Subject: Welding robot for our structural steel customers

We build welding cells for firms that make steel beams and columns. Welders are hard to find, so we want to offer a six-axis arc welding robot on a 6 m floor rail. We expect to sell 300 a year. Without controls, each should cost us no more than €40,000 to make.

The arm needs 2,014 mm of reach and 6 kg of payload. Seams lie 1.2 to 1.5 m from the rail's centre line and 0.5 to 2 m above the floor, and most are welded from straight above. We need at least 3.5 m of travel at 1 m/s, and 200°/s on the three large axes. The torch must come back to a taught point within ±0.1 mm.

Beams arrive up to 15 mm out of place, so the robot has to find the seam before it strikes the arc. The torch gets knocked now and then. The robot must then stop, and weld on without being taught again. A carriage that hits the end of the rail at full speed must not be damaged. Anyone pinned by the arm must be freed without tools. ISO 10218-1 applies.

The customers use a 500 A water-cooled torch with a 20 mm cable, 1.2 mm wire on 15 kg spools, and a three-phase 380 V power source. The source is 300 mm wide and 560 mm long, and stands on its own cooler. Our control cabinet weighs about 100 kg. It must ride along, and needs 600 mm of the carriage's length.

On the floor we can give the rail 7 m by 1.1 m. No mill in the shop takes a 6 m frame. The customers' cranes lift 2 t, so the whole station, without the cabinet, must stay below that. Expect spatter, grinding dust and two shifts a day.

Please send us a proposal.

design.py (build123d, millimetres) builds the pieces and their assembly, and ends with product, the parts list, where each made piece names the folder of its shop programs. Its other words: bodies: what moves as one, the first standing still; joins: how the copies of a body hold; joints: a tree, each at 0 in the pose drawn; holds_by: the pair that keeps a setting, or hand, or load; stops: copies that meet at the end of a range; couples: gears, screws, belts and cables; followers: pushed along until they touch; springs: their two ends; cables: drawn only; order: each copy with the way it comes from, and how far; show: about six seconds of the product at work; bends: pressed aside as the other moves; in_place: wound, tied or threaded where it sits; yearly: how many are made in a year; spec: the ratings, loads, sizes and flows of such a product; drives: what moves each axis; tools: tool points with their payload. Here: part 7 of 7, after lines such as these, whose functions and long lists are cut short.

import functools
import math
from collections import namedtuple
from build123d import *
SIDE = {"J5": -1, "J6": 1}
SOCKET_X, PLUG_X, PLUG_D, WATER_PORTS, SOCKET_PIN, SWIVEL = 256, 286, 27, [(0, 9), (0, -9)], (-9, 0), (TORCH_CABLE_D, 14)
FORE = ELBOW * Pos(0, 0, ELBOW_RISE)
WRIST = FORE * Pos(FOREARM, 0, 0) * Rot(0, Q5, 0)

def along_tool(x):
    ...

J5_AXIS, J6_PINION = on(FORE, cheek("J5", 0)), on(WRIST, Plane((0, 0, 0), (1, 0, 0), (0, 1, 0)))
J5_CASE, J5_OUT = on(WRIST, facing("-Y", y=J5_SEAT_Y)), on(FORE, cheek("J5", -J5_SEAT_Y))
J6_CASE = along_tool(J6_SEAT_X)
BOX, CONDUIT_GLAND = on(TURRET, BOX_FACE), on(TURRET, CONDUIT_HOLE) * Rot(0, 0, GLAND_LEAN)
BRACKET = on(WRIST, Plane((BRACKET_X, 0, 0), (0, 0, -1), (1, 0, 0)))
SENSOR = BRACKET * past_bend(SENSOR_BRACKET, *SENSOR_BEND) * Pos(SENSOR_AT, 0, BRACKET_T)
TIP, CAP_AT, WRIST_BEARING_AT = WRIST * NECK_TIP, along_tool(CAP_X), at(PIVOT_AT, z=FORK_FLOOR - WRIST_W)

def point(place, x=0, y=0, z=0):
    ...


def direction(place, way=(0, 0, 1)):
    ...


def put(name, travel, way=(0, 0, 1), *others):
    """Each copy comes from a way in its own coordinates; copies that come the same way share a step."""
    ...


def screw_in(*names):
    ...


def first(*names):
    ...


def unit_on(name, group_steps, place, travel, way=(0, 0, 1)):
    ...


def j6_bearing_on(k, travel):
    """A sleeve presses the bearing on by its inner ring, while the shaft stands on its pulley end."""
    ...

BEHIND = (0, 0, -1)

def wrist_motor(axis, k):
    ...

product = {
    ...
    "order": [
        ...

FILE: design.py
        *unit_on("wrist", [
            *first("Wrist body"), *put("J6 seal", 90), *put("J5 second bearing outer ring", 50, (0, 0, 1), "J5 second bearing inner ring"),
            *unit_on("J5 reducer", first("J5 reducer case", "J5 reducer output", "J5 reducer generator") + put("J5 case O-ring", 30, BEHIND)
                + put("J5 output O-ring", 15), J5_CASE, 40),
            *screw_in("J5 case screw"), *put("Wrist bearing outer ring", 30, BEHIND, "Wrist bearing inner ring"),
            *unit_on("J6 reducer", first("J6 reducer case", "J6 reducer output", "J6 reducer generator") + put("J6 case O-ring", 40, BEHIND)
                + put("J6 input sleeve", 15, BEHIND) + put("J6 sleeve screw", 40) + put("Mitre ring gear", 30, BEHIND) + screw_in("Ring gear screw"), J6_CASE, 100),
            *screw_in("J6 case screw"), *put("Wrist grease nipple", 20), *put("Wrist drain plug", 20)], FORE, 200, (1, 0, 0)),
        # Bearing housing and pivot centre the wrist in the fork before any screw is tightened
        *unit_on("J5 shaft", [
            *first("J5 bearing housing"), *put("J5 shaft seal", 15),
            *unit_on("J5 bearing", first("J5 shaft") + put("J5 bearing inner ring", 60, BEHIND, "J5 bearing outer ring"), J5_AXIS, 60),
            *put("Generator key", 10, (1, 0, 0)), *put("J5 pulley key", 10, (1, 0, 0)), *put("J5 pulley", 30), *screw_in("J5 pulley screw")], J5_AXIS, 70),
        *unit_on("pivot", [
            *first("Wrist pivot"), *put("J6 shaft seal", 25, BEHIND),
            *unit_on("J6 bearing", first("J6 shaft") + j6_bearing_on(1, 60), J6_PINION, 70), *j6_bearing_on(2, 40),
            *put("Mitre shim", 30, BEHIND), *put("Mitre key", 10, (1, 0, 0)), *put("Mitre pinion", 40, BEHIND), *put("Mitre washer", 15),
            *screw_in("Mitre end screw", "Mitre pinion screw"), *put("J6 pulley key", 10, (1, 0, 0)), *put("J6 pulley", 30), *screw_in("J6 pulley screw")], J6_PINION, 90),
        *screw_in("J5 output screw", "Pivot screw"),
        *wrist_motor("J5", 1), *wrist_motor("J6", 2), *screw_in("Motor plate screw"),
        *[{"put": [f"{axis} belt-1"], "in_place": "wound"} for axis in SIDE],  # each endless belt is laid over its motor's pulley, slid on to the plain one, and tensioned in the slots
        *put("Right cover", 40), *put("Left cover", 40), *screw_in("Cover screw"), *put("Cover clip", 20), *screw_in("Cover clip screw"),
        *put("Feeder bracket", 260), *screw_in("Feeder bracket screw"), *put("Bracket grommet", 12), *put("Wire feeder", 120), *screw_in("Feeder screw"),
        *put("Box gland", 40), *put("Conduit gland", 16), *put("Box gasket", 20), *put("Button guard", 20), *put("Brake button body", 45, (0, 0, 1), "Brake button"), *put("Box clip", 20), *screw_in("Box clip screw", "Box blanking screw"),
        *unit_on("box cover", first("Box cover") + put("Box standoff", 15) + put("Brake board", 15) + screw_in("Brake board screw"), BOX, 60),
        *screw_in("Box cover screw"),
        *unit_on("flange", first("Tool flange") + put("Flange dowel", 30), J6_CASE, 40), *screw_in("J6 output screw"),
        *put("J6 cable tube", 130), *put("J6 tube bush", 15), *put("Insulating disc", 30), *put("Disc washer", 25), *screw_in("Disc screw", "Flange set screw"),
        *unit_on("sensor", [
            *first("Sensor case"), {"put": ["Seam camera-1"], "path": [direction(SENSOR, (-9, 0, 0)), direction(SENSOR, (0, 0, 70))]}, *put("Line laser", 45),
            *put("Sensor standoff", 75), *put("Laser board", 65), *screw_in("Laser board screw"),
            *put("Sensor socket", 25), *put("Laser lamp", 20), *put("Sensor window", 15), *screw_in("Window screw"),
            *put("Sensor lid", 15), *put("Sensor shield", 15), *screw_in("Lid screw", "Shield screw"),
            {"put": ["Sensor bracket-1"], "from": direction(SENSOR, BEHIND), "travel": 12}, *screw_in("Sensor screw")], BRACKET, 60),
        *unit_on("mount", first("Mount housing") + put("Mount dowel", 20, BEHIND) + put("Piston bush", 45), J6_CASE, 70),
        *put("Mount screw", 80), *put("Knock switch", 30), *put("Mount spring", 60), *put("Mount piston", 60),
        *unit_on("carrier", first("Seat ring") + put("Mount pin", 15) + put("Torch carrier", 45), J6_CASE, 30),
        *unit_on("cap", first("Mount cap") + put("Seat ball", 30), J6_CASE, 130), *screw_in("Mount cap screw"), *put("Mount boot", 120), *put("Boot band", 120),
        *put("Cable pin", 30), *put("Cable socket", 90), *screw_in("Socket screw", "Cable pin screw"), *put("Gas O-ring", 40), *put("Water O-ring", 40), *put("Sensor plug", 12),
        *put("Torch neck", 60, (1, 0, 0), "Nozzle seat", "Neck nut"), *put("Tip holder", 25), *put("Contact tip", 20), *put("Spatter guard", 70), *put("Nozzle", 90),
        *put("Power source case", 600, (0, 0, 1), "Power source frame", "Power source panel"), *put("Stack plate", 15), *screw_in("Stack screw"),
    ],
    "show": [
        {"move": {"J1": 9, "J2": 62, "J3": -22, "J4": 30, "J5": -18, "J6": -60}, "seconds": 1.6},
        {"move": {"rail": 2100}, "seconds": 2.6, "steady": True},
        {"move": {"J1": 45, "J2": 35, "J3": -30, "J4": -40, "J5": 15, "J6": 90}, "seconds": 1},
        {"move": {"rail": 0, "J1": 0, "J2": 0, "J3": 0, "J4": 0, "J5": 0, "J6": 0}, "seconds": 1.8},
    ],
    "spec": {"grams": 1600000, "volts": 380, "flows": [
        {"of": "shielding gas", "bar": 0.2, "in": point(WRIST, SOCKET_X + 4), "out": point(TIP, 6.5, 0, 104), "bore": 2},
        {"of": "water", "bar": 3, "in": point(along_tool(SOCKET_X + 4), *WATER_PORTS[0]), "out": point(along_tool(SOCKET_X + 4), *WATER_PORTS[1]), "bore": 1}]},
}
